Kick-off: hexacopter frame for hire fleets

A rental firm hires out six-rotor camera aircraft to film crews and flying schools. Hirers land them badly and carry them by one arm. The firm wants a bare, sturdy frame, sold without motors or electronics, that its own workshop can fit out and repair.

- Volume: 500 frames a year. Works cost: €130 at most. Tooling: €10,000 at most.
- Propellers: six of 15 inches (381 mm), with at least 40 mm between neighbouring tips.
- Motors: 30 N thrust each, up to 6,200 rpm, bases up to 40 mm across. They have four M3 threads on a 19 mm circle or four M4 on a 30 mm circle. Each has three leads up to 4 mm thick.
- Payload: 5 kg. This includes up to three batteries, each 50 mm wide and 130 mm long, strapped on top. Each strap anchor must hold 100 N.
- Electronics: M3 boards on a 30.5 mm square, in a covered stack up to 30 mm high. A camera with the same pattern goes at the nose.
- Clear height under the body: at least 180 mm.
- Frame mass: 2.2 kg at most.
- Transport: assembled, without propellers, in a case 1 m square and 350 mm high inside.
- Handling: 100 N up or down at the end of any arm.
- Landing: 150 N sideways, 10 mm above the ground, on one side, or 300 N upward at one end of the landing gear. Laden, it must stand on a 15° slope.
- Weather: rain and wet grass. Water entering an arm must not run along it to the electronics.
- Repair: landing gear changed in the field in 10 minutes, any arm in the workshop within an hour, both with hand tools.

We machine, weld, cut sheet and assemble in-house. Regular suppliers cover castings, composites, plastics, rubber, pressings, extrusions, springs, printing, finishing and fasteners.

**Design reasoning**

**Six propellers in a one-metre case**

Six equally spaced rotors stand as far from their neighbours as from the centre. Tips 40 mm apart need a radius of 381 + 40 = 421 mm. I choose about 430 mm. The frame is then 903 mm across and fits the case without folding arms, so there are no hinges to wear.

The nose lies midway between two arms. Each arm rises 4°, which lifts its motor 327 × sin 4° = 23 mm further from the grass and costs 0.2% of thrust.

**Aluminium or carbon fibre**

Carbon arms would save roughly 180 g. With the present tube the mass limit doesn't need that saving, and the €130 aim argues against it. A bent aluminium arm also shows its damage, which suits a firm that inspects returns.

The arms are 20 × 20 × 1 mm 6063-T6 tube. The weakest root section, through the 3.4 mm screw holes, has a modulus of 397 mm³. A 100 N hand load at the end gives 100 × 331 / 397 = 83 MPa, half the yield of 170 MPa. A 16 mm tube with the same wall would reach about 141 MPa and be half as stiff.

**Two plates make a deep hub**

A single plate would take the arm moments in bending. Two 2 mm plates, 35 mm apart, take them as tension and compression. At full thrust that is 30 × 327 / 37 = 265 N in each plate. The gap also covers the electronics stack.

The plates are 5052-H32, laser cut, tumbled and anodised. At 500 a year a blanking tool isn't justified. Both share one outline with tongues fore and aft. The lower nose tongue carries the camera, and the upper one covers it. The lower plate has three 30.5 mm board patterns.

**Clamping a thin tube without crushing it**

An M3 screw tightened to 1 N m pulls about 1,650 N. On an unsupported 1 mm wall, 18 mm wide inside, that gives over 1,000 MPa in bending, even if 20 mm of its length helps. Nylon clamp halves would spread the load but creep, and the preload would go.

So the clamp path is all metal. A 6 mm crush block stands on edge in the tube, with a 4° wedge above and another below. Two 3 mm spring pins join them to the tube. Two arm screws enter the block from each plate. Four 35 mm columns at each root space the plates. The block leaves a 6 mm way on each side for the motor leads.

At a friction coefficient of 0.15, two arm screws hold 2 × 1,650 × 0.15 = 495 N at each plate. That covers thrust. The hand load asks for 100 × 346 / 37 = 935 N, so the joint may slip within its hole clearance until the screws bear.

Glass-filled nylon saddles house each root. They stand 0.15 mm clear of the tube and 0.4 mm apart, so they take no clamp load and back the tube up only in a crash. One shape serves above and below: 6,000 a year from one small mould.

**Two motor patterns on a narrow arm**

The M4 holes lie 10.6 mm from the arm's centreline, but the tube reaches only 10 mm. The motor therefore sits on a separate disc, 44 mm across and 4 mm thick, in 5052-H32. M3 heads on the 19 mm circle are countersunk into its underside. M4 heads drop into pockets in the tube's upper corners.

Four M2.5 screws from inside the tube hold the disc by clinch nuts. The workshop fits the motor to its disc on the bench, then drives these screws through access holes in the tube's floor.

**Leads in, rain out**

The leads enter a 12 mm window 47 mm inboard of the motor and run inside the tube to the hub. Because the arm rises outward, water would follow them. A 15 × 3.5 mm slot across the floor, 48 mm inboard of the window, intercepts it. A moulded elastomer plug closes the tip.

**Batteries on the deck**

Three 5 mm foam pads lie at 61 mm pitch. Four arched loops of 4 mm stainless wire stand beside them for the straps. Wire needs only a thread at each end and three bends, where a welded or milled anchor needs more work. Even as a simple beam, a loop sees 100 × 60 / 4 / 6.28 = 239 MPa, which hard-drawn wire carries. Windows in the upper plate and pads pass the battery leads.

**Landing gear that is changed in the field**

Four separate legs and brackets would weigh about 550 g and catch in grass. Two T-shaped gears, each an upright on a 250 mm skid, weigh about 490 g. They are 6061-T6, welded and then powder coated, without heat treatment afterwards. I allow 110 MPa beside welds and 240 MPa elsewhere.

- Sideways, the leg's top sees 150 × 209 / 333 = 94 MPa. Its 8 mm waist sees 150 × 174 / 213 = 122 MPa, away from the welds.
- At a skid tip, 300 N gives 300 × 115 / 597 = 58 MPa in the 20 × 3 mm tube.
- The bracket's 7 mm stem sees about 80 MPa at the leg's inner face under the sideways load.

The skid bars a driver from the bracket's outer holes. Those two screws come down from the deck through plain sleeves, and the inner two go up from below. Four screws release a gear.

**Assembly and repair**

1. Each arm is built with its block, pins, wedges, saddles, plug and disc, and then holds together by itself.
2. Its pins find pilot holes in the lower plate, and two screws fix it before the next arm comes.
3. The upper plate follows with its loops fitted. Then come the gears, and last the self-adhesive pads.

All hub screws have thread lock. Lifting the upper plate means 36 screws from the deck. An ordinary arm then needs six more from below. This is the price of a hub without hinges or quick clamps.

**Check against the brief**

- Tip gap: met, about 48 mm at disc height and 46 mm for a propeller 35 mm higher.
- Case: met, 903 × 792 × 287 mm bare, and about 320 mm high with 35 mm motors fitted, where the case has 350 mm.
- Mass: about 1.95 kg by tally, to be checked again with the stiffened arms. It exceeds my own budget of 1.74 kg by 12%, because of the metal roots and sturdy gear. The limit leaves 2.2 − 1.95 = 0.25 kg for the stiffening.
- Payload: met. As an unbroken disc on the inner screws, the upper plate sees about 5 MPa from 50 N, so there is ample room for windows. Batteries of 50 × 130 mm fit the 58 × 146 mm pads. Strap pull is met: 50 N at an anchor foot, 55 mm from the root screws, bends a 30 mm strip of deck to 50 × 55 / 20 = 138 MPa, below its yield of 160 MPa. The two inner loops each serve two batteries, whose straps must share that 100 N.
- Motor, board and camera patterns: met. The stack has 35 mm.
- Clear height: met, 212 mm under the gear brackets and 224 mm under the hub screws, against 180 mm.
- Thrust: met for strength, at 30 × 312 / 397 = 24 MPa in the arm root.
- Speed up to 6,200 rpm: not met, and to be tested after a change. I estimate the arms' first bending at 63 to 72 Hz with light motors, and hover at 66 to 73 Hz, so the arms would resonate in hover. Before release they must be stiffened until they first bend above 6,200 / 60 = 103 Hz, even with the heaviest motors that the firm will fit. The model doesn't have this change yet: it still shows the 20 × 20 × 1 mm tube. Propellers must be balanced and the flight controller softly mounted.
- Hand load: met in the tube. At the root, 935 N exceeds the 495 N of friction, so the joint may slip until its screws bear; this slip is to be tested.
- Landing loads: met in the skid, leg and bracket; slip at the hub joint is to be tested, as with the hand load. A 100 mm drop straight onto the skid tips is estimated at 780 N each, while a skid yields near 570 N. The gear is the part to sacrifice, if the firm agrees; until it answers, this stays open.
- Slope: met, nearly 22° against 15°, with the centre of mass 300 mm up and the skids 240 mm apart.
- Rain: drainage of the arms is to be tested. The hub's sides and windows are open, so the boards need their own protection. Whether the workshop can coat or box them is still to be asked.
- Repair times: to be tested; the arm change is the slow one.
- Cost and tooling: not costed. Parts, labour and moulds must be priced against €130 and €10,000 before release. Stock tube and bar, laser-cut plates, bent wire and only two small moulds serve the aim.

design.py (build123d, millimetres) builds the pieces and their assembly, and ends with product, the parts list, where each made piece names the folder of its shop programs. Its other words: bodies: what moves as one, the first standing still; joins: how the copies of a body hold; joints: a tree, each at 0 in the pose drawn; order: each copy with the way it comes from, and how far; carries: the load of its use; yearly: how many are made in a year; spec: the ratings, loads, sizes and flows of such a product; drives: what moves each axis; tools: tool points with their payload.

FILE: design.py
"""Aluminium hexacopter frame for 15 inch propellers, sold without motors or electronics. The nose points to -y."""
from math import cos, radians, sin, sqrt, tan

from build123d import *


# Layout
ARM_ANGLES = range(0, 360, 60)
GEAR_ANGLES = (0, 180)
DIHEDRAL = 4
GROUND_CLEARANCE = 226
PLATE_T = 2
PLATE_GAP = 35
HUB_R = 125

# Centre plates
LOBE_W = 44
SCALLOP_DEPTH = 10
NOTCH_Y = 111
TONGUE_Y = 139
TONGUE_ROOT_W = 60
TONGUE_TIP_W = 54
PLATE_CORNER_R = 3
M3_CLEAR = 3.4
M4_CLEAR = 4.5
WINDOW_R = 3
SIDE_WINDOW = (18, 28)
SIDE_WINDOW_X = 58
SIDE_WINDOW_Y = 28.5
CENTRE_WINDOWS = ((0, 21, 16), (46, 28, 24))  # y, width, length
BOARD_PITCH = 30.5  # 30.5 x 30.5 M3 board pattern
CAMERA_Y = 118.5
CABLE_WINDOW = (28, 20)
CABLE_WINDOW_Y = 91
FLOOR_WINDOW = (33, 38)
FLOOR_WINDOW_X = 56.5
FLOOR_WINDOW_Y = 35
FLOOR_HOLE_D = 20  # under the flight controller

# Arm roots: the screws clamp metal only. A crush block in the tube and a wedge above and below it are pinned
# together and screwed to each plate, and four standoffs space the plates
BOLT_ROW_PITCH = 30
BOLT_PITCH = 15.5
ROOT_BAR_T = 6  # wedges and crush block
WEDGE_L = 36
BLOCK_L = 38
BLOCK_PLAY = 0.1  # under the bore of each lot of tube
BLOCK_LEAD = 0.5
BLOCK_THREAD_L = 8
ROOT_PIN = (3, 35, 0.6)  # diameter, length, wall
ROOT_PIN_PITCH = 15
ROOT_PIN_OUT = 1.8  # into the lower plate, as the arm's pilots
STANDOFF_D = 6
STANDOFF_THREAD_L = 10
SLEEVE_BORE = 3.2

# Root saddles: two alike house each root and back the tube up in a crash
SADDLE_L = 42
SADDLE_W = 42
SADDLE_CORNER_R = 1.5
SADDLE_GAP = 0.4  # between the two, so that the plates seat on the standoffs
LEDGE_RELIEF = 0.15  # below the wedge, so that the tube seats on metal
CHANNEL_PLAY = 0.5
MOUTH_W = 31
MOUTH_DEPTH = 1
MOUTH_RIM = 4
SADDLE_WALL = 1.8
WEDGE_PLAY = 0.3
CORE_R = 1.2
CHANNEL_LEAD = 0.6
STANDOFF_GRIP = 0.06
STANDOFF_SEAT_L = 6
STANDOFF_LEAD = 0.4
DRAFT = 1
PIN_DRAFT = 0.6

# Arms
TUBE = 20
TUBE_WALL = 1
ARM_L = 370
ARM_TAIL = 24  # inboard of the saddles' middle
ARM_NOSE = 19  # outboard of the motor axis
WIRE_WINDOW = 12
WIRE_WINDOW_R = 2
WIRE_WINDOW_SETBACK = 47
HEAD_POCKET_D = 8  # in the tube's upper corners, round the M4 heads of a 30 x 30 motor
HEAD_POCKET_DEPTH = 11
ACCESS_HOLE_D = 4.9  # passes a disc screw and its driver from below
ARM_DRAIN = (15, 3.5)  # across the floor; lets out the rain that the wire window takes in
ARM_DRAIN_SETBACK = 95

# Motor discs: each is screwed to its motor on the bench, and then to its arm from below
DISC_D = 44
DISC_T = 4
SHAFT_HOLE_D = 5
MOTOR_PCD = 19  # 19 x 19 M3 motor face, measured across opposite holes
MOTOR_PCD_LARGE = 30  # 30 x 30 M4 motor face, likewise
MOTOR_HOLE_ANGLE = 45
MOTOR_SLOT_W = 3.2
MOTOR_SLOT_TRAVEL = 1.5  # inward from the 19 mm circle
MOTOR_SINK_D = 6.8  # underneath, for ISO 10642 M3 heads
DISC_SCREW_SPOTS = ((-16, 0), (10, 0), (0, 6.5), (0, -6.5))
DISC_SCREW_CLEAR = 2.9
DISC_NUT_POCKET_D = 6.6
DISC_NUT_FLOOR = 1  # each nut's shank all but fills it, and backs the tube's wall behind the screw's head

# Plugs
PLUG_HEAD_T = 1.5
PLUG_SHANK_L = 5  # short, to clear the motor's screws
PLUG_GRIP = 0.6
PLUG_WALL = 1.5
PLUG_CORNER_R = 1
PLUG_LEAD = 0.6
SKID_PLUG_SHANK_L = 12
SKID_PLUG_RIBS = 3

# Battery pads and strap loops
PAD_W = 58
PAD_L = 146
PAD_T = 5  # firm EVA, 150 kPa at a quarter's squeeze; at half its thickness it still stands above every head and nut in its notches
PAD_PITCH = 61
PAD_CORNER_R = 1
HEAD_NOTCH_D = 7
NUT_NOTCH_D = 8.6
LOOP_OUTER_X = 95
LOOP_SPAN = 60
LOOP_RISE = 6  # straight, above the plate
LOOP_BEND_R = 10
LOOP_BEND = 67
LOOP_WIRE = 4  # hard drawn; a die cuts M4 on each end
LOOP_THREAD_L = 14
LOOP_TAIL = 10  # below the plate's top

# Landing gear
TRACK = 240
SKID_D = 20
SKID_WALL = 3
SKID_L = 250
DRAIN_D = 3
SKID_DRAIN_Y = 105  # near the ends, where the skid hardly bends
LEG_W = 20
LEG_T = 10  # at both ends, as far as welding softens the metal
LEG_END_L = 35
LEG_WAIST_T = 8  # between them, where it stays hard and springs on landing; cut from its inner face
LEG_WAIST_R = 3
LEG_COPE = 2  # spare length into which the foot is coped
BRACKET_T = 7
BRACKET_L = 45
FLANGE_H = 20
FLANGE_T = 4
FLANGE_PLAY = 0.3  # its upper lip squares the gear to the plate's edge
SCREW_POCKET = (6.2, 2.2)  # diameter, depth; pilots on an arm screw's head

# Standard parts
M3 = 3
M4_WASHER = (4.3, 9, 0.8)  # bore, outside, thickness
M4_LOCK_NUT = (4, 7, 3.2, 5)  # thread, across flats, hexagon's height, height
M4_THIN_NUT = (4, 7, 2, 2)
BUTTON_HEAD = (5.7, 1.65, 0.25, 2)  # diameter, height, rim, key
ROOT_SCREW_L = 8
ARM_SCREW_L = 16
GEAR_SCREW = (M3, 45, 5.5, 2.5)  # thread, length, head, key; button heads aren't sold so long
DISC_THREAD = 2.5
DISC_SCREW = (DISC_THREAD, 4, 4.5, 2)
DISC_NUT_BODY = (6.3, 1.5)  # diameter, height
DISC_NUT_SHANK = (4.2, 0.9)

# Worked out
LOWER_TOP = GROUND_CLEARANCE + PLATE_T
UPPER_Z = LOWER_TOP + PLATE_GAP
DECK_Z = UPPER_Z + PLATE_T
ROOT_R = HUB_R - SADDLE_L / 2
ROOT_Z = LOWER_TOP + PLATE_GAP / 2
SADDLE_H = (PLATE_GAP - SADDLE_GAP) / 2
STANDOFF_SEAT_R = (STANDOFF_D - STANDOFF_GRIP) / 2
TUBE_BORE = TUBE - 2 * TUBE_WALL
BLOCK_H = TUBE_BORE - BLOCK_PLAY
ARM_END = ARM_L - ARM_TAIL
MOTOR_X = ARM_END - ARM_NOSE
LEG_TOP = GROUND_CLEARANCE - BRACKET_T - SKID_D / 2
LEG_FOOT = sqrt(SKID_D**2 - LEG_T**2) / 2
FLANGE_X = (TRACK + LEG_T) / 2 - ROOT_R
CHANNEL_W = TUBE + CHANNEL_PLAY
BOLT_SPOTS = [(x * BOLT_ROW_PITCH / 2, y * BOLT_PITCH) for x in (-1, 1) for y in (-1, 0, 1)]
ARM_SCREW_SPOTS = [spot for spot in BOLT_SPOTS if spot[1] == 0]
STANDOFF_SPOTS = [spot for spot in BOLT_SPOTS if spot[1] != 0]
PIN_SPOTS = [(x * ROOT_PIN_PITCH / 2, 0) for x in (-1, 1)]
INNER_ROW = [spot for spot in BOLT_SPOTS if spot[0] < 0]
GEAR_BOLT_SPOTS = [spot for spot in STANDOFF_SPOTS if spot in INNER_ROW]
GEAR_SCREW_SPOTS = [spot for spot in STANDOFF_SPOTS if spot not in INNER_ROW]
LOOP_CROWN_R = (LOOP_SPAN / 2 - LOOP_BEND_R) / cos(radians(LOOP_BEND)) + LOOP_BEND_R
LOOP_BENDS = ((LOOP_BEND_R, LOOP_BEND), (LOOP_CROWN_R, 180 - 2 * LOOP_BEND), (LOOP_BEND_R, LOOP_BEND))
LOOP_XS = (-LOOP_OUTER_X, -PAD_PITCH / 2, PAD_PITCH / 2, LOOP_OUTER_X)
LOOP_FEET = [(x, side * LOOP_SPAN / 2) for x in LOOP_XS for side in (-1, 1)]
ON_FLOOR = (Align.CENTER, Align.CENTER, Align.MIN)


def turned(x, y, angle):
    """A point of the arm along +x, carried round the hub."""
    a = radians(angle)
    return (x * cos(a) - y * sin(a), x * sin(a) + y * cos(a))


def motor_spots(circle):
    return [turned(circle / 2, 0, MOTOR_HOLE_ANGLE + 90 * k) for k in range(4)]


def root_spot(angle, spot):
    return turned(ROOT_R + spot[0], spot[1], angle)


ROOT_HOLES = [root_spot(angle, spot) for angle in ARM_ANGLES for spot in BOLT_SPOTS]


def hub_blank():
    """The outline and the root screw holes that both centre plates share."""
    step = ARM_ANGLES.step
    side_corner = (HUB_R, LOBE_W / 2)
    near_corner = turned(HUB_R, -LOBE_W / 2, step)
    far_corner = turned(HUB_R, LOBE_W / 2, step)
    notch = (far_corner[0] - (far_corner[1] - NOTCH_Y) / tan(radians(step)), NOTCH_Y)
    with BuildSketch() as blank:
        with BuildLine():
            Line((HUB_R, 0), side_corner)
            SagittaArc(side_corner, near_corner, SCALLOP_DEPTH)
            Polyline(near_corner, far_corner, notch, (TONGUE_ROOT_W / 2, NOTCH_Y), (TONGUE_TIP_W / 2, TONGUE_Y), (0, TONGUE_Y), (0, 0), (HUB_R, 0))
        make_face()
        mirror(about=Plane.YZ)
        mirror(about=Plane.XZ)
        fillet(blank.vertices(), PLATE_CORNER_R)
        with Locations(ROOT_HOLES):
            Circle(M3_CLEAR / 2, mode=Mode.SUBTRACT)
    return blank.sketch


def make_upper_plate():
    blank = hub_blank()
    with BuildPart() as plate:
        with BuildSketch():
            add(blank)
            with GridLocations(2 * SIDE_WINDOW_X, 2 * SIDE_WINDOW_Y, 2, 2):
                RectangleRounded(*SIDE_WINDOW, WINDOW_R, mode=Mode.SUBTRACT)
            for y, width, length in CENTRE_WINDOWS:
                with Locations((0, y)):
                    RectangleRounded(width, length, WINDOW_R, mode=Mode.SUBTRACT)
            with Locations(LOOP_FEET):
                Circle(M4_CLEAR / 2, mode=Mode.SUBTRACT)
        extrude(amount=PLATE_T)
    return plate.part


def make_lower_plate():
    blank = hub_blank()
    with BuildPart() as plate:
        with BuildSketch():
            add(blank)
            # Pilot holes for the root pins
            with Locations([root_spot(angle, spot) for angle in ARM_ANGLES for spot in PIN_SPOTS]):
                Circle(M3_CLEAR / 2, mode=Mode.SUBTRACT)
            with GridLocations(2 * FLOOR_WINDOW_X, 2 * FLOOR_WINDOW_Y, 2, 2):
                RectangleRounded(*FLOOR_WINDOW, WINDOW_R, mode=Mode.SUBTRACT)
            with GridLocations(0, 2 * CABLE_WINDOW_Y, 1, 2):
                RectangleRounded(*CABLE_WINDOW, WINDOW_R, mode=Mode.SUBTRACT)
            Circle(FLOOR_HOLE_D / 2, mode=Mode.SUBTRACT)
            with GridLocations(0, CAMERA_Y, 1, 3), GridLocations(BOARD_PITCH, BOARD_PITCH, 2, 2):
                Circle(M3_CLEAR / 2, mode=Mode.SUBTRACT)
        extrude(amount=PLATE_T)
    return plate.part


def seat_height(x):
    """Height of the tube's sloping underside above the lower plate."""
    return PLATE_GAP / 2 - TUBE / 2 / cos(radians(DIHEDRAL)) + x * tan(radians(DIHEDRAL))


def make_root_wedge():
    """Sets the arm's rise; turned over, it lies on top of the tube."""
    end = WEDGE_L / 2
    with BuildPart() as wedge:
        with BuildSketch(Plane.XZ):
            Polygon((-end, 0), (end, 0), (end, seat_height(end)), (-end, seat_height(-end)), align=None)
        extrude(amount=ROOT_BAR_T / 2, both=True)
        with Locations(ARM_SCREW_SPOTS):
            Hole(M3_CLEAR / 2)
        with Locations(PIN_SPOTS):
            Hole(ROOT_PIN[0] / 2)
    return wedge.part


def make_crush_block():
    """Stands on edge in the tube, with room for the motor leads on both sides; tapped M3 from above and below."""
    with BuildPart() as block:
        Box(BLOCK_L, ROOT_BAR_T, BLOCK_H)
        chamfer(block.edges().filter_by(Axis.Y).group_by(Axis.Z)[-1], BLOCK_LEAD)
        # All four holes stand square to the plates
        with Locations(Rot(0, DIHEDRAL, 0)):
            with Locations(ARM_SCREW_SPOTS):
                Hole(M3 / 2)
            with Locations(PIN_SPOTS):
                Hole(ROOT_PIN[0] / 2)
    return block.part


def saddle_body():
    """A saddle before its holes: the block, the channel, the mouths and the windows."""
    floor = Plane(origin=(0, 0, seat_height(0) - LEDGE_RELIEF)).rotated((0, -DIHEDRAL, 0))
    top = Plane.XY.offset(SADDLE_H)
    cheek_in, cheek_out = TUBE / 2 - CHANNEL_PLAY, SADDLE_W / 2 - SADDLE_WALL - SADDLE_H * tan(radians(DRAFT))
    with BuildPart() as saddle:
        with BuildSketch():
            RectangleRounded(SADDLE_L, SADDLE_W, SADDLE_CORNER_R)
        extrude(amount=SADDLE_H, taper=DRAFT)
        # The sloping channel with its lead-in, and a mouth at each end
        with BuildSketch(floor):
            Rectangle(2 * SADDLE_L, CHANNEL_W)
        extrude(amount=SADDLE_H, taper=-DRAFT, mode=Mode.SUBTRACT)
        with BuildSketch(top.offset(-CHANNEL_LEAD)):
            Rectangle(2 * SADDLE_L, CHANNEL_W)
        extrude(amount=2 * CHANNEL_LEAD, taper=-45, mode=Mode.SUBTRACT)
        with BuildSketch(Plane.XY.offset(MOUTH_RIM)):
            with GridLocations(SADDLE_L, 0, 2, 1):
                Rectangle(2 * MOUTH_DEPTH, MOUTH_W)
        extrude(amount=SADDLE_H, taper=-DRAFT, mode=Mode.SUBTRACT)
        # The wedge's window and one in each cheek leave a ledge under each wall of the tube
        with BuildSketch():
            RectangleRounded(WEDGE_L + 2 * WEDGE_PLAY, 2 * (cheek_in - SADDLE_WALL), CORE_R)
        extrude(amount=SADDLE_H, taper=-DRAFT, mode=Mode.SUBTRACT)
        with BuildSketch(top):
            with GridLocations(0, cheek_in + cheek_out, 1, 2):
                RectangleRounded(BOLT_ROW_PITCH - STANDOFF_D - 2 * SADDLE_WALL, cheek_out - cheek_in, CORE_R)
        extrude(amount=-SADDLE_H, taper=DRAFT, mode=Mode.SUBTRACT)
        # Lead-ins for the standoffs
        with Locations((0, 0, SADDLE_H - STANDOFF_LEAD)), Locations(STANDOFF_SPOTS):
            Cone(STANDOFF_SEAT_R, STANDOFF_SEAT_R + STANDOFF_LEAD, STANDOFF_LEAD, align=ON_FLOOR, mode=Mode.SUBTRACT)
    return saddle.part


def make_root_saddle():
    body, relief_l = saddle_body(), SADDLE_H - STANDOFF_SEAT_L
    with BuildPart() as saddle:
        add(body)
        # The standoffs are gripped next to the split, where they dowel the two saddles
        with Locations(STANDOFF_SPOTS):
            Hole(STANDOFF_SEAT_R)
            Cone(STANDOFF_SEAT_R + relief_l * tan(radians(PIN_DRAFT)), STANDOFF_SEAT_R, relief_l, align=ON_FLOOR, mode=Mode.SUBTRACT)
    return saddle.part


def make_arm():
    """Along +x, from the middle of its saddles."""
    with BuildPart() as arm:
        with BuildSketch(Plane.YZ.offset(-ARM_TAIL)):
            Rectangle(TUBE, TUBE)
            Rectangle(TUBE_BORE, TUBE_BORE, mode=Mode.SUBTRACT)
        extrude(amount=ARM_L)
        tip = Plane(origin=(MOTOR_X, 0, TUBE / 2))
        # Top wall: wire window, holes for the disc screws and room for the motor shaft's end
        with BuildSketch(tip):
            with Locations((-WIRE_WINDOW_SETBACK, 0)):
                RectangleRounded(WIRE_WINDOW, WIRE_WINDOW, WIRE_WINDOW_R)
            with Locations(DISC_SCREW_SPOTS):
                Circle(DISC_SCREW_CLEAR / 2)
            Circle(SHAFT_HOLE_D / 2)
        extrude(amount=-TUBE_WALL, mode=Mode.SUBTRACT)
        # Round-bottomed pockets in the upper corners
        with Locations(tip.offset(HEAD_POCKET_D / 2 - HEAD_POCKET_DEPTH)), Locations(motor_spots(MOTOR_PCD_LARGE)):
            Cylinder(HEAD_POCKET_D / 2, HEAD_POCKET_DEPTH, align=ON_FLOOR, mode=Mode.SUBTRACT)
            Sphere(HEAD_POCKET_D / 2, mode=Mode.SUBTRACT)
        # Bottom wall: access holes and drain
        with BuildSketch(tip.offset(-TUBE)):
            with Locations(DISC_SCREW_SPOTS):
                Circle(ACCESS_HOLE_D / 2)
            with Locations((-ARM_DRAIN_SETBACK, 0)):
                SlotOverall(*ARM_DRAIN, rotation=90)
        extrude(amount=TUBE_WALL, mode=Mode.SUBTRACT)
        # Holes for the arm screws and root pins, square to the plates
        with Locations(Rot(0, DIHEDRAL, 0)):
            with Locations(ARM_SCREW_SPOTS):
                Cylinder(M3_CLEAR / 2, 2 * TUBE, mode=Mode.SUBTRACT)
            with Locations(PIN_SPOTS):
                Cylinder(ROOT_PIN[0] / 2, 2 * TUBE, mode=Mode.SUBTRACT)
    return arm.part


def disc_blank():
    """What the laser cuts of a motor disc."""
    with BuildSketch() as blank:
        Circle(DISC_D / 2)
        Circle(SHAFT_HOLE_D / 2, mode=Mode.SUBTRACT)
        with PolarLocations((MOTOR_PCD - MOTOR_SLOT_TRAVEL) / 2, 4, MOTOR_HOLE_ANGLE):
            SlotCenterToCenter(MOTOR_SLOT_TRAVEL, MOTOR_SLOT_W, mode=Mode.SUBTRACT)
    return blank.sketch


def make_motor_disc():
    blank = disc_blank()
    with BuildPart() as disc:
        extrude(blank, amount=DISC_T)
        with Locations((0, 0, DISC_T)):
            with Locations(motor_spots(MOTOR_PCD_LARGE)):
                Hole(M4_CLEAR / 2)
            with Locations(DISC_SCREW_SPOTS):
                CounterBoreHole(DISC_NUT_SHANK[0] / 2, DISC_NUT_POCKET_D / 2, DISC_T - DISC_NUT_FLOOR)
        # The heads of a 19 x 19 motor's screws lie flush, over the tube's whole top wall
        with Locations(motor_spots(MOTOR_PCD)):
            Cone(MOTOR_SINK_D / 2, 0, MOTOR_SINK_D / 2, align=ON_FLOOR, mode=Mode.SUBTRACT)
    return disc.part


def make_arm_plug():
    """A head on z = 0 and a hollow, tapered shank that is squeezed into the tube."""
    with BuildPart() as plug:
        with BuildSketch():
            RectangleRounded(TUBE, TUBE, PLUG_CORNER_R / 2)
        extrude(amount=-PLUG_HEAD_T, taper=DRAFT)
        with BuildSketch():
            RectangleRounded(TUBE_BORE + PLUG_GRIP, TUBE_BORE + PLUG_GRIP, PLUG_CORNER_R)
        extrude(amount=PLUG_SHANK_L, taper=DRAFT)
        chamfer(plug.faces().sort_by(Axis.Z)[-1].edges(), PLUG_LEAD)
        with BuildSketch(Plane.XY.offset(PLUG_SHANK_L)):
            RectangleRounded(TUBE_BORE - 2 * PLUG_WALL, TUBE_BORE - 2 * PLUG_WALL, PLUG_CORNER_R)
        extrude(amount=-PLUG_SHANK_L, taper=DRAFT, mode=Mode.SUBTRACT)
    return plug.part


def make_centre_pad():
    with BuildPart() as pad:
        with BuildSketch():
            RectangleRounded(PAD_W, PAD_L, PAD_CORNER_R)
            for y, width, length in CENTRE_WINDOWS:
                with Locations((0, y)):
                    RectangleRounded(width, length, WINDOW_R, mode=Mode.SUBTRACT)
            with Locations(LOOP_FEET):
                Circle(NUT_NOTCH_D / 2, mode=Mode.SUBTRACT)
        extrude(amount=PAD_T)
    return pad.part


def make_side_pad():
    """The right pad, about its own middle; turned half round it is the left one."""
    corner_x, corner_y = root_spot(ARM_ANGLES.step, INNER_ROW[0])
    with BuildPart() as pad:
        with BuildSketch():
            RectangleRounded(PAD_W, PAD_L, PAD_CORNER_R)
            with Locations((SIDE_WINDOW_X - PAD_PITCH, 0)), GridLocations(0, 2 * SIDE_WINDOW_Y, 1, 2):
                RectangleRounded(*SIDE_WINDOW, WINDOW_R, mode=Mode.SUBTRACT)
            with Locations((-PAD_PITCH / 2, 0)), GridLocations(0, LOOP_SPAN, 1, 2):
                Circle(NUT_NOTCH_D / 2, mode=Mode.SUBTRACT)
            # Notches round the heads of five screws
            with Locations([(ROOT_R + x - PAD_PITCH, y) for x, y in INNER_ROW]):
                Circle(HEAD_NOTCH_D / 2, mode=Mode.SUBTRACT)
            with Locations((corner_x - PAD_PITCH, 0)), GridLocations(0, PAD_L, 1, 2):
                SlotCenterToCenter(PAD_L - 2 * corner_y, HEAD_NOTCH_D, rotation=90, mode=Mode.SUBTRACT)
        extrude(amount=PAD_T)
    return pad.part


def make_strap_loop():
    """Stands across y on the plate's top, z = 0; both ends are threaded M4."""
    half = LOOP_SPAN / 2
    with BuildPart() as loop:
        with BuildLine(Plane.YZ) as path:
            end = Line((-half, -LOOP_TAIL), (-half, LOOP_RISE))
            for radius, angle in LOOP_BENDS:
                end = JernArc(end @ 1, end % 1, radius, -angle)
            Line((half, LOOP_RISE), (half, -LOOP_TAIL))
        with BuildSketch(Plane(origin=(0, -half, -LOOP_TAIL))):
            Circle(LOOP_WIRE / 2)
        sweep(path=path.line)
    return loop.part


def make_gear_bracket():
    """A T about the middle of the root above: its stem lies under the lower plate and its flange beside the hub."""
    outer = FLANGE_X + FLANGE_T
    inner, lip = outer - BRACKET_L, FLANGE_X + FLANGE_PLAY
    top = (FLANGE_H - BRACKET_T) / 2
    bottom = top - FLANGE_H
    with BuildPart() as bracket:
        with BuildSketch(Plane.XZ):
            Polygon((inner, 0), (inner, -BRACKET_T), (FLANGE_X, -BRACKET_T), (FLANGE_X, bottom), (outer, bottom), (outer, top), (lip, top), (lip, 0), align=None)
        extrude(amount=LOBE_W / 2, both=True)
        with Locations(GEAR_BOLT_SPOTS):
            Hole(M3_CLEAR / 2)
        # The skid bars a driver from below, so the outer pair is tapped M3 for screws from the deck
        with Locations(GEAR_SCREW_SPOTS):
            Hole(M3 / 2)
        with BuildSketch():
            with Locations(ARM_SCREW_SPOTS):
                Circle(SCREW_POCKET[0] / 2)
        extrude(amount=-SCREW_POCKET[1], mode=Mode.SUBTRACT)
    return bracket.part


def make_leg():
    """Upright, from the skid's axis; its foot is coped to the skid, and its inner face is waisted."""
    with BuildPart() as leg:
        with BuildSketch():
            Rectangle(LEG_T, LEG_W)
        extrude(amount=LEG_TOP)
        Cylinder(SKID_D / 2, 2 * LEG_W, rotation=(90, 0, 0), mode=Mode.SUBTRACT)
        with BuildSketch(Plane.XZ):
            with Locations((LEG_T / 2 - LEG_WAIST_T, LEG_TOP / 2)):
                RectangleRounded(LEG_T, LEG_TOP - 2 * LEG_END_L, LEG_WAIST_R, align=(Align.MAX, Align.CENTER))
        extrude(amount=LEG_W, both=True, mode=Mode.SUBTRACT)
    return leg.part


def make_skid():
    with BuildPart() as skid:
        with BuildSketch(Plane.XZ):
            Circle(SKID_D / 2)
            Circle(SKID_D / 2 - SKID_WALL, mode=Mode.SUBTRACT)
        extrude(amount=SKID_L / 2, both=True)
        # Drains underneath
        with BuildSketch():
            with GridLocations(0, 2 * SKID_DRAIN_Y, 1, 2):
                Circle(DRAIN_D / 2)
        extrude(amount=-SKID_D, mode=Mode.SUBTRACT)
    return skid.part


def make_skid_plug():
    """Soft ribbed plug for 20 mm round tube; its ribs are larger than the bore."""
    bore = SKID_D / 2 - SKID_WALL
    stem = bore - PLUG_LEAD
    pitch = SKID_PLUG_SHANK_L / SKID_PLUG_RIBS
    with BuildPart() as plug:
        with Locations((0, 0, -PLUG_HEAD_T)):
            Cylinder(SKID_D / 2, PLUG_HEAD_T, align=ON_FLOOR)
        fillet(plug.edges().sort_by(Axis.Z)[0], PLUG_CORNER_R)
        Cylinder(stem, SKID_PLUG_SHANK_L, align=ON_FLOOR)
        with Locations([(0, 0, (k + 0.25) * pitch) for k in range(SKID_PLUG_RIBS)]):
            Cone(bore + PLUG_GRIP / 2, stem - PLUG_LEAD / 2, 0.75 * pitch, align=ON_FLOOR)
        Cylinder(bore - PLUG_WALL, SKID_PLUG_SHANK_L, align=ON_FLOOR, mode=Mode.SUBTRACT)
    return plug.part


def make_disc_nut():
    """Self-clinching nut, its body on z = 0."""
    with BuildPart() as nut:
        Cylinder(DISC_NUT_BODY[0] / 2, DISC_NUT_BODY[1], align=ON_FLOOR)
        with BuildSketch():
            Circle(DISC_NUT_SHANK[0] / 2)
        extrude(amount=-DISC_NUT_SHANK[1])
        Hole(DISC_THREAD / 2)
    return nut.part


def make_cap_screw(thread, length, head_d, key):
    with BuildPart() as screw:
        Cylinder(head_d / 2, thread, align=ON_FLOOR)
        chamfer(screw.edges().sort_by(Axis.Z)[-1], thread / 10)
        with BuildSketch():
            Circle(thread / 2)
        extrude(amount=-length)
        with BuildSketch(Plane.XY.offset(thread)):
            RegularPolygon(key / 2, 6, major_radius=False)
        extrude(amount=-thread / 2, mode=Mode.SUBTRACT)
    return screw.part


def make_button_screw(length):
    head_d, head_h, rim, key = BUTTON_HEAD
    with BuildPart() as screw:
        with BuildSketch(Plane.XZ):
            with BuildLine():
                outline = Polyline((0.6 * key, head_h), (0, head_h), (0, -length), (M3 / 2, -length), (M3 / 2, 0), (head_d / 2, 0), (head_d / 2, rim))
                RadiusArc(outline @ 0, outline @ 1, 0.6 * head_d)
            make_face()
        revolve(axis=Axis.Z)
        with BuildSketch(Plane.XY.offset(head_h)):
            RegularPolygon(key / 2, 6, major_radius=False)
        extrude(amount=-key / 2, mode=Mode.SUBTRACT)
    return screw.part


def make_root_standoff():
    with BuildPart() as standoff:
        Cylinder(STANDOFF_D / 2, PLATE_GAP, align=ON_FLOOR)
        with Locations((0, 0, 0), (0, 0, PLATE_GAP - STANDOFF_THREAD_L)):
            Cylinder(M3 / 2, STANDOFF_THREAD_L, align=ON_FLOOR, mode=Mode.SUBTRACT)
    return standoff.part


def make_root_pin():
    """Spring pin as fitted, its slot closed."""
    d, length, wall = ROOT_PIN
    with BuildPart() as pin:
        Cylinder(d / 2, length, align=ON_FLOOR)
        chamfer(pin.edges().filter_by(GeomType.CIRCLE), wall / 2)
        Hole(d / 2 - wall)
    return pin.part


def make_nut(thread, flats, hexagon_h, height):
    with BuildPart() as nut:
        with BuildSketch():
            RegularPolygon(flats / 2, 6, major_radius=False)
        extrude(amount=hexagon_h)
        if height > hexagon_h:
            Cylinder(0.95 * flats / 2, height, align=ON_FLOOR)
        Hole(thread / 2)
    return nut.part


def make_ring(bore, outside, height):
    """A washer or a sleeve."""
    with BuildPart() as ring:
        Cylinder(outside / 2, height, align=ON_FLOOR)
        Hole(bore / 2)
    return ring.part


# Places
FLIP = Rot(0, 180, 0)
ROOTS = [Rot(0, 0, angle) * Pos(ROOT_R, 0, 0) for angle in ARM_ANGLES]
ARMS = [root * Pos(0, 0, ROOT_Z) * Rot(0, -DIHEDRAL, 0) for root in ROOTS]
MOTOR_SEATS = [arm * Pos(MOTOR_X, 0, TUBE / 2) for arm in ARMS]
GEARS = [Rot(0, 0, angle) for angle in GEAR_ANGLES]
SKIDS = [gear * Pos(TRACK / 2, 0, SKID_D / 2) for gear in GEARS]
ARM_SCREWS = [root_spot(angle, spot) for angle in ARM_ANGLES for spot in ARM_SCREW_SPOTS]
GEAR_BOLTS = [root_spot(angle, spot) for angle in GEAR_ANGLES for spot in GEAR_BOLT_SPOTS]
GEAR_SCREWS = [root_spot(angle, spot) for angle in GEAR_ANGLES for spot in GEAR_SCREW_SPOTS]
STANDOFFS = [hole for hole in ROOT_HOLES if hole not in ARM_SCREWS + GEAR_SCREWS]
FLOOR_SCREWS = [hole for hole in STANDOFFS if hole not in GEAR_BOLTS]
LOOP_NUT_SEATS = [Pos(*at, UPPER_Z) * FLIP for at in LOOP_FEET]
OUTER_FEET = [at for at in LOOP_FEET if abs(at[0]) == LOOP_OUTER_X]

if __name__ == "__main__":
    saddle, wedge, block, pin = make_root_saddle(), make_root_wedge(), make_crush_block(), make_root_pin()
    standoff, sleeve = make_root_standoff(), make_ring(SLEEVE_BORE, STANDOFF_D, PLATE_GAP)
    arm, disc, disc_nut, disc_screw, arm_plug = make_arm(), make_motor_disc(), make_disc_nut(), make_cap_screw(*DISC_SCREW), make_arm_plug()
    side_pad, loop = make_side_pad(), make_strap_loop()
    bracket, leg, skid, skid_plug = make_gear_bracket(), make_leg(), make_skid(), make_skid_plug()
    root_screw, arm_screw, gear_screw = make_button_screw(ROOT_SCREW_L), make_button_screw(ARM_SCREW_L), make_cap_screw(*GEAR_SCREW)
    loop_washer, loop_nut, loop_lock_nut = make_ring(*M4_WASHER), make_nut(*M4_THIN_NUT), make_nut(*M4_LOCK_NUT)
    assembly = Compound(children=[
        Pos(0, 0, GROUND_CLEARANCE) * make_lower_plate(),  # Lower plate-1
        Pos(0, 0, UPPER_Z) * make_upper_plate(),  # Upper plate-1
        *[root * Pos(0, 0, LOWER_TOP) * saddle for root in ROOTS],  # Root saddle
        *[root * Pos(0, 0, UPPER_Z) * FLIP * saddle for root in ROOTS],  # Root saddle
        *[root * Pos(0, 0, LOWER_TOP) * wedge for root in ROOTS],  # Root wedge
        *[root * Pos(0, 0, UPPER_Z) * FLIP * wedge for root in ROOTS],  # Root wedge
        *[Pos(*at, LOWER_TOP) * standoff for at in STANDOFFS],  # Root standoff
        *[Pos(*at, LOWER_TOP) * sleeve for at in GEAR_SCREWS],  # Gear sleeve
        *[root * Pos(*spot, LOWER_TOP - ROOT_PIN_OUT) * pin for root in ROOTS for spot in PIN_SPOTS],  # Root pin
        *[place * block for place in ARMS],  # Crush block
        *[place * arm for place in ARMS],  # Arm
        *[seat * disc for seat in MOTOR_SEATS],  # Motor disc
        *[seat * Pos(*spot, DISC_NUT_FLOOR) * disc_nut for seat in MOTOR_SEATS for spot in DISC_SCREW_SPOTS],  # Disc nut
        *[seat * Pos(*spot, -TUBE_WALL) * FLIP * disc_screw for seat in MOTOR_SEATS for spot in DISC_SCREW_SPOTS],  # Disc screw with thread lock
        *[place * Pos(ARM_END, 0, 0) * Rot(0, -90, 0) * arm_plug for place in ARMS],  # Arm plug
        Pos(0, 0, DECK_Z) * make_centre_pad(),  # Centre pad-1
        *[Rot(0, 0, angle) * Pos(PAD_PITCH, 0, DECK_Z) * side_pad for angle in (0, 180)],  # Side pad
        *[Pos(x, 0, DECK_Z) * loop for x in LOOP_XS],  # Strap loop
        *[Pos(*at, DECK_Z + (M4_WASHER[2] if at in OUTER_FEET else 0)) * Rot(0, 0, 90) * loop_nut for at in LOOP_FEET],  # Loop nut
        *[seat * loop_washer for seat in LOOP_NUT_SEATS],  # Loop washer
        *[Pos(*at, DECK_Z) * loop_washer for at in OUTER_FEET],  # Loop washer
        *[seat * Pos(0, 0, M4_WASHER[2]) * loop_lock_nut for seat in LOOP_NUT_SEATS],  # Loop lock nut
        *[gear * Pos(ROOT_R, 0, GROUND_CLEARANCE) * bracket for gear in GEARS],  # Gear bracket
        *[place * leg for place in SKIDS],  # Leg
        *[place * skid for place in SKIDS],  # Skid
        *[place * Pos(0, end * SKID_L / 2, 0) * Rot(end * 90, 0, 0) * skid_plug for place in SKIDS for end in (-1, 1)],  # Skid plug
        *[Pos(*at, GROUND_CLEARANCE) * FLIP * arm_screw for at in ARM_SCREWS],  # Arm screw with thread lock
        *[Pos(*at, DECK_Z) * arm_screw for at in ARM_SCREWS],  # Arm screw with thread lock
        *[Pos(*at, GROUND_CLEARANCE) * FLIP * root_screw for at in FLOOR_SCREWS],  # Root screw with thread lock
        *[Pos(*at, DECK_Z) * root_screw for at in STANDOFFS],  # Root screw with thread lock
        *[Pos(*at, GROUND_CLEARANCE - BRACKET_T) * FLIP * arm_screw for at in GEAR_BOLTS],  # Gear bolt with thread lock
        *[Pos(*at, DECK_Z) * gear_screw for at in GEAR_SCREWS],  # Gear screw with thread lock
    ])


def copies(name, first, last):
    return [f"{name}-{k}" for k in range(first, last + 1)]


def heading(place, way):
    """A direction of a placed piece, in the product's frame."""
    return list((place * Pos(*way)).position - place.position)


def share(name, k, each):
    """The copies that belong to arm or gear k."""
    return copies(name, each * (k - 1) + 1, each * k)


def pair(name, k):
    """The lower and the upper copy at root k."""
    return [f"{name}-{k}", f"{name}-{k + len(ARMS)}"]


def columns(k):
    """The standoffs and sleeves of root k."""
    holes = [root_spot(ARM_ANGLES[k - 1], spot) for spot in STANDOFF_SPOTS]
    return [f"Root standoff-{STANDOFFS.index(at) + 1}" if at in STANDOFFS else f"Gear sleeve-{GEAR_SCREWS.index(at) + 1}" for at in holes]


def arm_steps(k):
    """Each arm is built up with its root, which then holds together by itself."""
    up, down, out, inward = (heading(ARMS[k - 1], way) for way in (UP, DOWN, (1, 0, 0), (-1, 0, 0)))
    (lower_wedge, upper_wedge), (lower_saddle, upper_saddle) = pair("Root wedge", k), pair("Root saddle", k)
    return [
        {"group": f"disc {k}", "steps": [
            {"put": [f"Motor disc-{k}"]},
            {"put": share("Disc nut", k, 4), "from": up, "travel": 10},
        ]},
        {"group": f"saddle {k}", "steps": [
            {"put": [lower_saddle]},
            {"put": columns(k), "from": UP, "travel": 30},
        ]},
        {"group": f"arm {k}", "steps": [
            {"put": [f"Arm-{k}"]},
            {"put": [f"Crush block-{k}"], "from": inward, "travel": 50},
            {"put": share("Root pin", k, 2), "from": DOWN, "travel": 40},
            {"put": [lower_wedge], "from": DOWN, "travel": 20},
            {"put": [upper_wedge], "from": UP, "travel": 20},
            {"put": [f"@saddle {k}"], "from": DOWN, "travel": 45},
            {"put": [upper_saddle], "from": UP, "travel": 30},
            {"put": [f"Arm plug-{k}"], "from": out, "travel": 20},
            {"put": [f"@disc {k}"], "from": up, "travel": 20},
            {"put": share("Disc screw with thread lock", k, 4), "from": down, "travel": 30},
        ]},
    ]


def arm_fitting(k):
    """The arm's two pins find the lower plate, and two screws fix it before the next arm comes."""
    return [
        {"put": [f"@arm {k}"], "from": UP, "travel": 30},
        {"put": share("Arm screw with thread lock", k, 2), "from": DOWN, "travel": 20},
    ]


def gear_steps(k):
    return {"group": f"gear {k}", "steps": [
        {"put": [f"Skid-{k}"]},
        {"put": [f"Leg-{k}"], "from": UP, "travel": 20},
        {"put": [f"Gear bracket-{k}"], "from": UP, "travel": 20},
        {"put": [f"Skid plug-{2 * k - 1}"], "from": heading(SKIDS[k - 1], (0, -1, 0)), "travel": 20},
        {"put": [f"Skid plug-{2 * k}"], "from": heading(SKIDS[k - 1], (0, 1, 0)), "travel": 20},
    ]}


def gear_fitting(k):
    """The bracket's pockets find the heads of two arm screws, and it is screwed up from below and from the deck."""
    return [
        {"put": [f"@gear {k}"], "from": DOWN, "travel": 30},
        {"put": share("Gear bolt with thread lock", k, 2), "from": DOWN, "travel": 20},
        {"put": share("Gear screw with thread lock", k, 2), "from": UP, "travel": 60},
    ]


UP, DOWN = [0, 0, 1], [0, 0, -1]
SIX, TWO = range(1, 7), range(1, 3)
BLACK = "#1d2628 paint"
ANODISED = "#1d2628 anodised aluminium"  # matt; a thick coat would settle under the screws
PAD_GREY = "#4c5c5f rubber"
THRUST = 30  # newtons on each arm, from the buyer's motor
PAYLOAD_KG = 5
STRAP_PULL = 100  # newtons on a loop
SKID_KNOCK = 150  # newtons, sideways on a skid when the laden aircraft drops 100 mm, rolled
SKID_LANDING = 300  # newtons, upward on a skid's tip when it touches down at 0.5 m/s, pitched

product = {
    "name": "Hexacopter frame for 15 inch propellers",
    "yearly": 500,
    "pieces": {
        "Lower plate": {"folder": "lower_plate", "material": "aluminium 5052-H32", "finish": ANODISED},
        "Upper plate": {"folder": "upper_plate", "material": "aluminium 5052-H32", "finish": ANODISED},
        "Root saddle": {"folder": "root_saddle", "material": "PA6-GF30", "finish": "black plastic"},
        "Root wedge": {"folder": "root_wedge", "material": "aluminium 6061-T6", "finish": "aluminium"},
        "Crush block": {"folder": "crush_block", "material": "aluminium 6061-T6", "finish": "aluminium"},
        "Arm": {"folder": "arm", "material": "aluminium 6063-T6", "finish": ANODISED},
        "Motor disc": {"folder": "motor_disc", "material": "aluminium 5052-H32", "finish": ANODISED},
        "Arm plug": {"folder": "arm_plug", "material": "TPE", "finish": "#1d2628 plastic"},
        "Centre pad": {"folder": "centre_pad", "material": "foam", "finish": PAD_GREY},
        "Side pad": {"folder": "side_pad", "material": "foam", "finish": PAD_GREY},
        "Strap loop": {"folder": "strap_loop", "material": "stainless steel 304", "finish": "stainless steel", "threads": [
            {"male": True, "d": LOOP_WIRE, "pitch": 0.7, "from": [0, side * LOOP_SPAN / 2, -LOOP_TAIL], "to": [0, side * LOOP_SPAN / 2, LOOP_THREAD_L - LOOP_TAIL]} for side in (-1, 1)]},
        "Gear bracket": {"folder": "gear_bracket", "material": "aluminium 6061-T6", "finish": BLACK},
        "Leg": {"folder": "leg", "material": "aluminium 6061-T6", "finish": BLACK},
        "Skid": {"folder": "skid", "material": "aluminium 6061-T6", "finish": BLACK},
        "Skid plug": {"bought": f"ribbed tube plug, round, for {SKID_D} x {SKID_WALL} tube", "material": "TPE", "finish": "black plastic", "grams": 1.5},
        "Root standoff": {"bought": f"round aluminium standoff {STANDOFF_D} x {PLATE_GAP}, M3 at both ends", "material": "aluminium 6061-T6", "finish": "aluminium", "grams": 2.3, "threads": [
            {"male": False, "d": M3, "pitch": 0.5, "from": [0, 0, end], "to": [0, 0, abs(end - STANDOFF_THREAD_L)]} for end in (0, PLATE_GAP)]},
        "Gear sleeve": {"bought": f"unthreaded aluminium spacer {STANDOFF_D} x {SLEEVE_BORE} x {PLATE_GAP}", "material": "aluminium 6061-T6", "finish": "aluminium", "grams": 1.9},
        "Root pin": {"bought": "slotted spring pin ISO 8752 {}x{}".format(*ROOT_PIN), "material": "stainless spring steel 301", "finish": "stainless steel", "grams": 1.2},
        "Disc nut": {"bought": f"CLINCH M{DISC_THREAD}", "finish": "zinc steel"},
        # Tightened to 0.6 N m
        "Disc screw with thread lock": {"bought": "ISO4762 M{}x{}".format(*DISC_SCREW), "finish": "zinc steel"},
        # Class 10.9, all tightened to 1 N m, which gives each about 1650 N
        "Root screw with thread lock": {"bought": f"ISO7380 M3x{ROOT_SCREW_L}", "finish": "zinc steel"},
        "Arm screw with thread lock": {"bought": f"ISO7380 M3x{ARM_SCREW_L}", "finish": "zinc steel"},
        "Gear bolt with thread lock": {"bought": f"ISO7380 M3x{ARM_SCREW_L}", "finish": "zinc steel"},
        "Gear screw with thread lock": {"bought": "ISO4762 M{}x{}".format(*GEAR_SCREW), "finish": "zinc steel"},
        "Loop nut": {"bought": "ISO4035 M4", "finish": "stainless steel"},
        "Loop washer": {"bought": "ISO7089 M4", "finish": "stainless steel"},
        "Loop lock nut": {"bought": "ISO10511 M4", "finish": "stainless steel"},
    },
    "bodies": {"frame": ["Lower plate-1"]},
    "joins": [
        *[[pin, other, "press"] for k in SIX for pin in share("Root pin", k, 2) for other in (f"Crush block-{k}", *pair("Root wedge", k))],
        *[[column, saddle, "press"] for k in SIX for column in columns(k) for saddle in pair("Root saddle", k)],
        *[[nut, f"Motor disc-{k}", "press"] for k in SIX for nut in share("Disc nut", k, 4)],
        *[[f"Arm plug-{k}", f"Arm-{k}", "press"] for k in SIX],
        # The pads are self-adhesive
        *[[pad, "Upper plate-1", "glue"] for pad in ("Centre pad-1", "Side pad-1", "Side pad-2")],
        # TIG fillet welds, whose beads are left off
        *[[f"Leg-{k}", f"{other}-{k}", "weld"] for k in TWO for other in ("Skid", "Gear bracket")],
        *[[plug, f"Skid-{k}", "press"] for k in TWO for plug in share("Skid plug", k, 2)],
    ],
    # The frame is rigid; the buyer fits motors and propellers
    "joints": [],
    "drives": [],
    "order": [
        *[gear_steps(k) for k in TWO],
        *[step for k in SIX for step in arm_steps(k)],
        {"group": "loops", "steps": [
            {"put": copies("Strap loop", 1, 4)},
            {"put": copies("Loop nut", 1, 8), "from": DOWN, "travel": 20},
            {"put": copies("Loop washer", 9, 12), "from": DOWN, "travel": 20},
            {"put": ["Upper plate-1"], "from": DOWN, "travel": 20},
            {"put": copies("Loop washer", 1, 8), "from": DOWN, "travel": 20},
            {"put": copies("Loop lock nut", 1, 8), "from": DOWN, "travel": 20},
        ]},
        {"put": ["Lower plate-1"]},
        *[step for k in SIX for step in arm_fitting(k)],
        {"put": copies("Root screw with thread lock", 1, len(FLOOR_SCREWS)), "from": DOWN, "travel": 15},
        {"put": ["@loops"], "from": UP, "travel": 30},
        {"put": copies("Arm screw with thread lock", len(ARM_SCREWS) + 1, 2 * len(ARM_SCREWS)), "from": UP, "travel": 20},
        {"put": copies("Root screw with thread lock", len(FLOOR_SCREWS) + 1, len(FLOOR_SCREWS) + len(STANDOFFS)), "from": UP, "travel": 15},
        *[step for k in TWO for step in gear_fitting(k)],
        {"put": ["Centre pad-1", "Side pad-1", "Side pad-2"], "from": UP, "travel": 30},
    ],
    "tools": [{"on": "Upper plate-1", "at": [0, -SIDE_WINDOW_Y, DECK_Z], "payload_kg": PAYLOAD_KG}],
    "carries": [{"on": ["Centre pad-1", "Side pad-1", "Side pad-2"], "newtons": 10 * PAYLOAD_KG}],
    "spec": {
        "grams": 1370 + 370,
        "use": "vehicle, outdoor",
        "rpm": 6200,  # of the buyer's motors at full throttle
        "mates": [["Motor disc-1", f"PCD {MOTOR_PCD}"], ["Motor disc-1", f"PCD {MOTOR_PCD_LARGE}"], ["Lower plate-1", f"holes {BOARD_PITCH}"]],
        "loads": [
            *[{"on": f"Motor disc-{k}", "newtons": THRUST, "way": heading(ARMS[k - 1], UP), "at": list((MOTOR_SEATS[k - 1] * Pos(0, 0, DISC_T)).position)} for k in (1, 2)],
            {"on": "Strap loop-1", "newtons": STRAP_PULL, "way": UP},
            {"on": "Skid-1", "newtons": SKID_KNOCK, "way": [-1, 0, 0], "at": [(TRACK + SKID_D) / 2, 0, SKID_D / 2]},
            {"on": "Skid-2", "newtons": SKID_LANDING, "way": UP, "at": [-TRACK / 2, SKID_L / 2, 0]},
        ],
    },
}
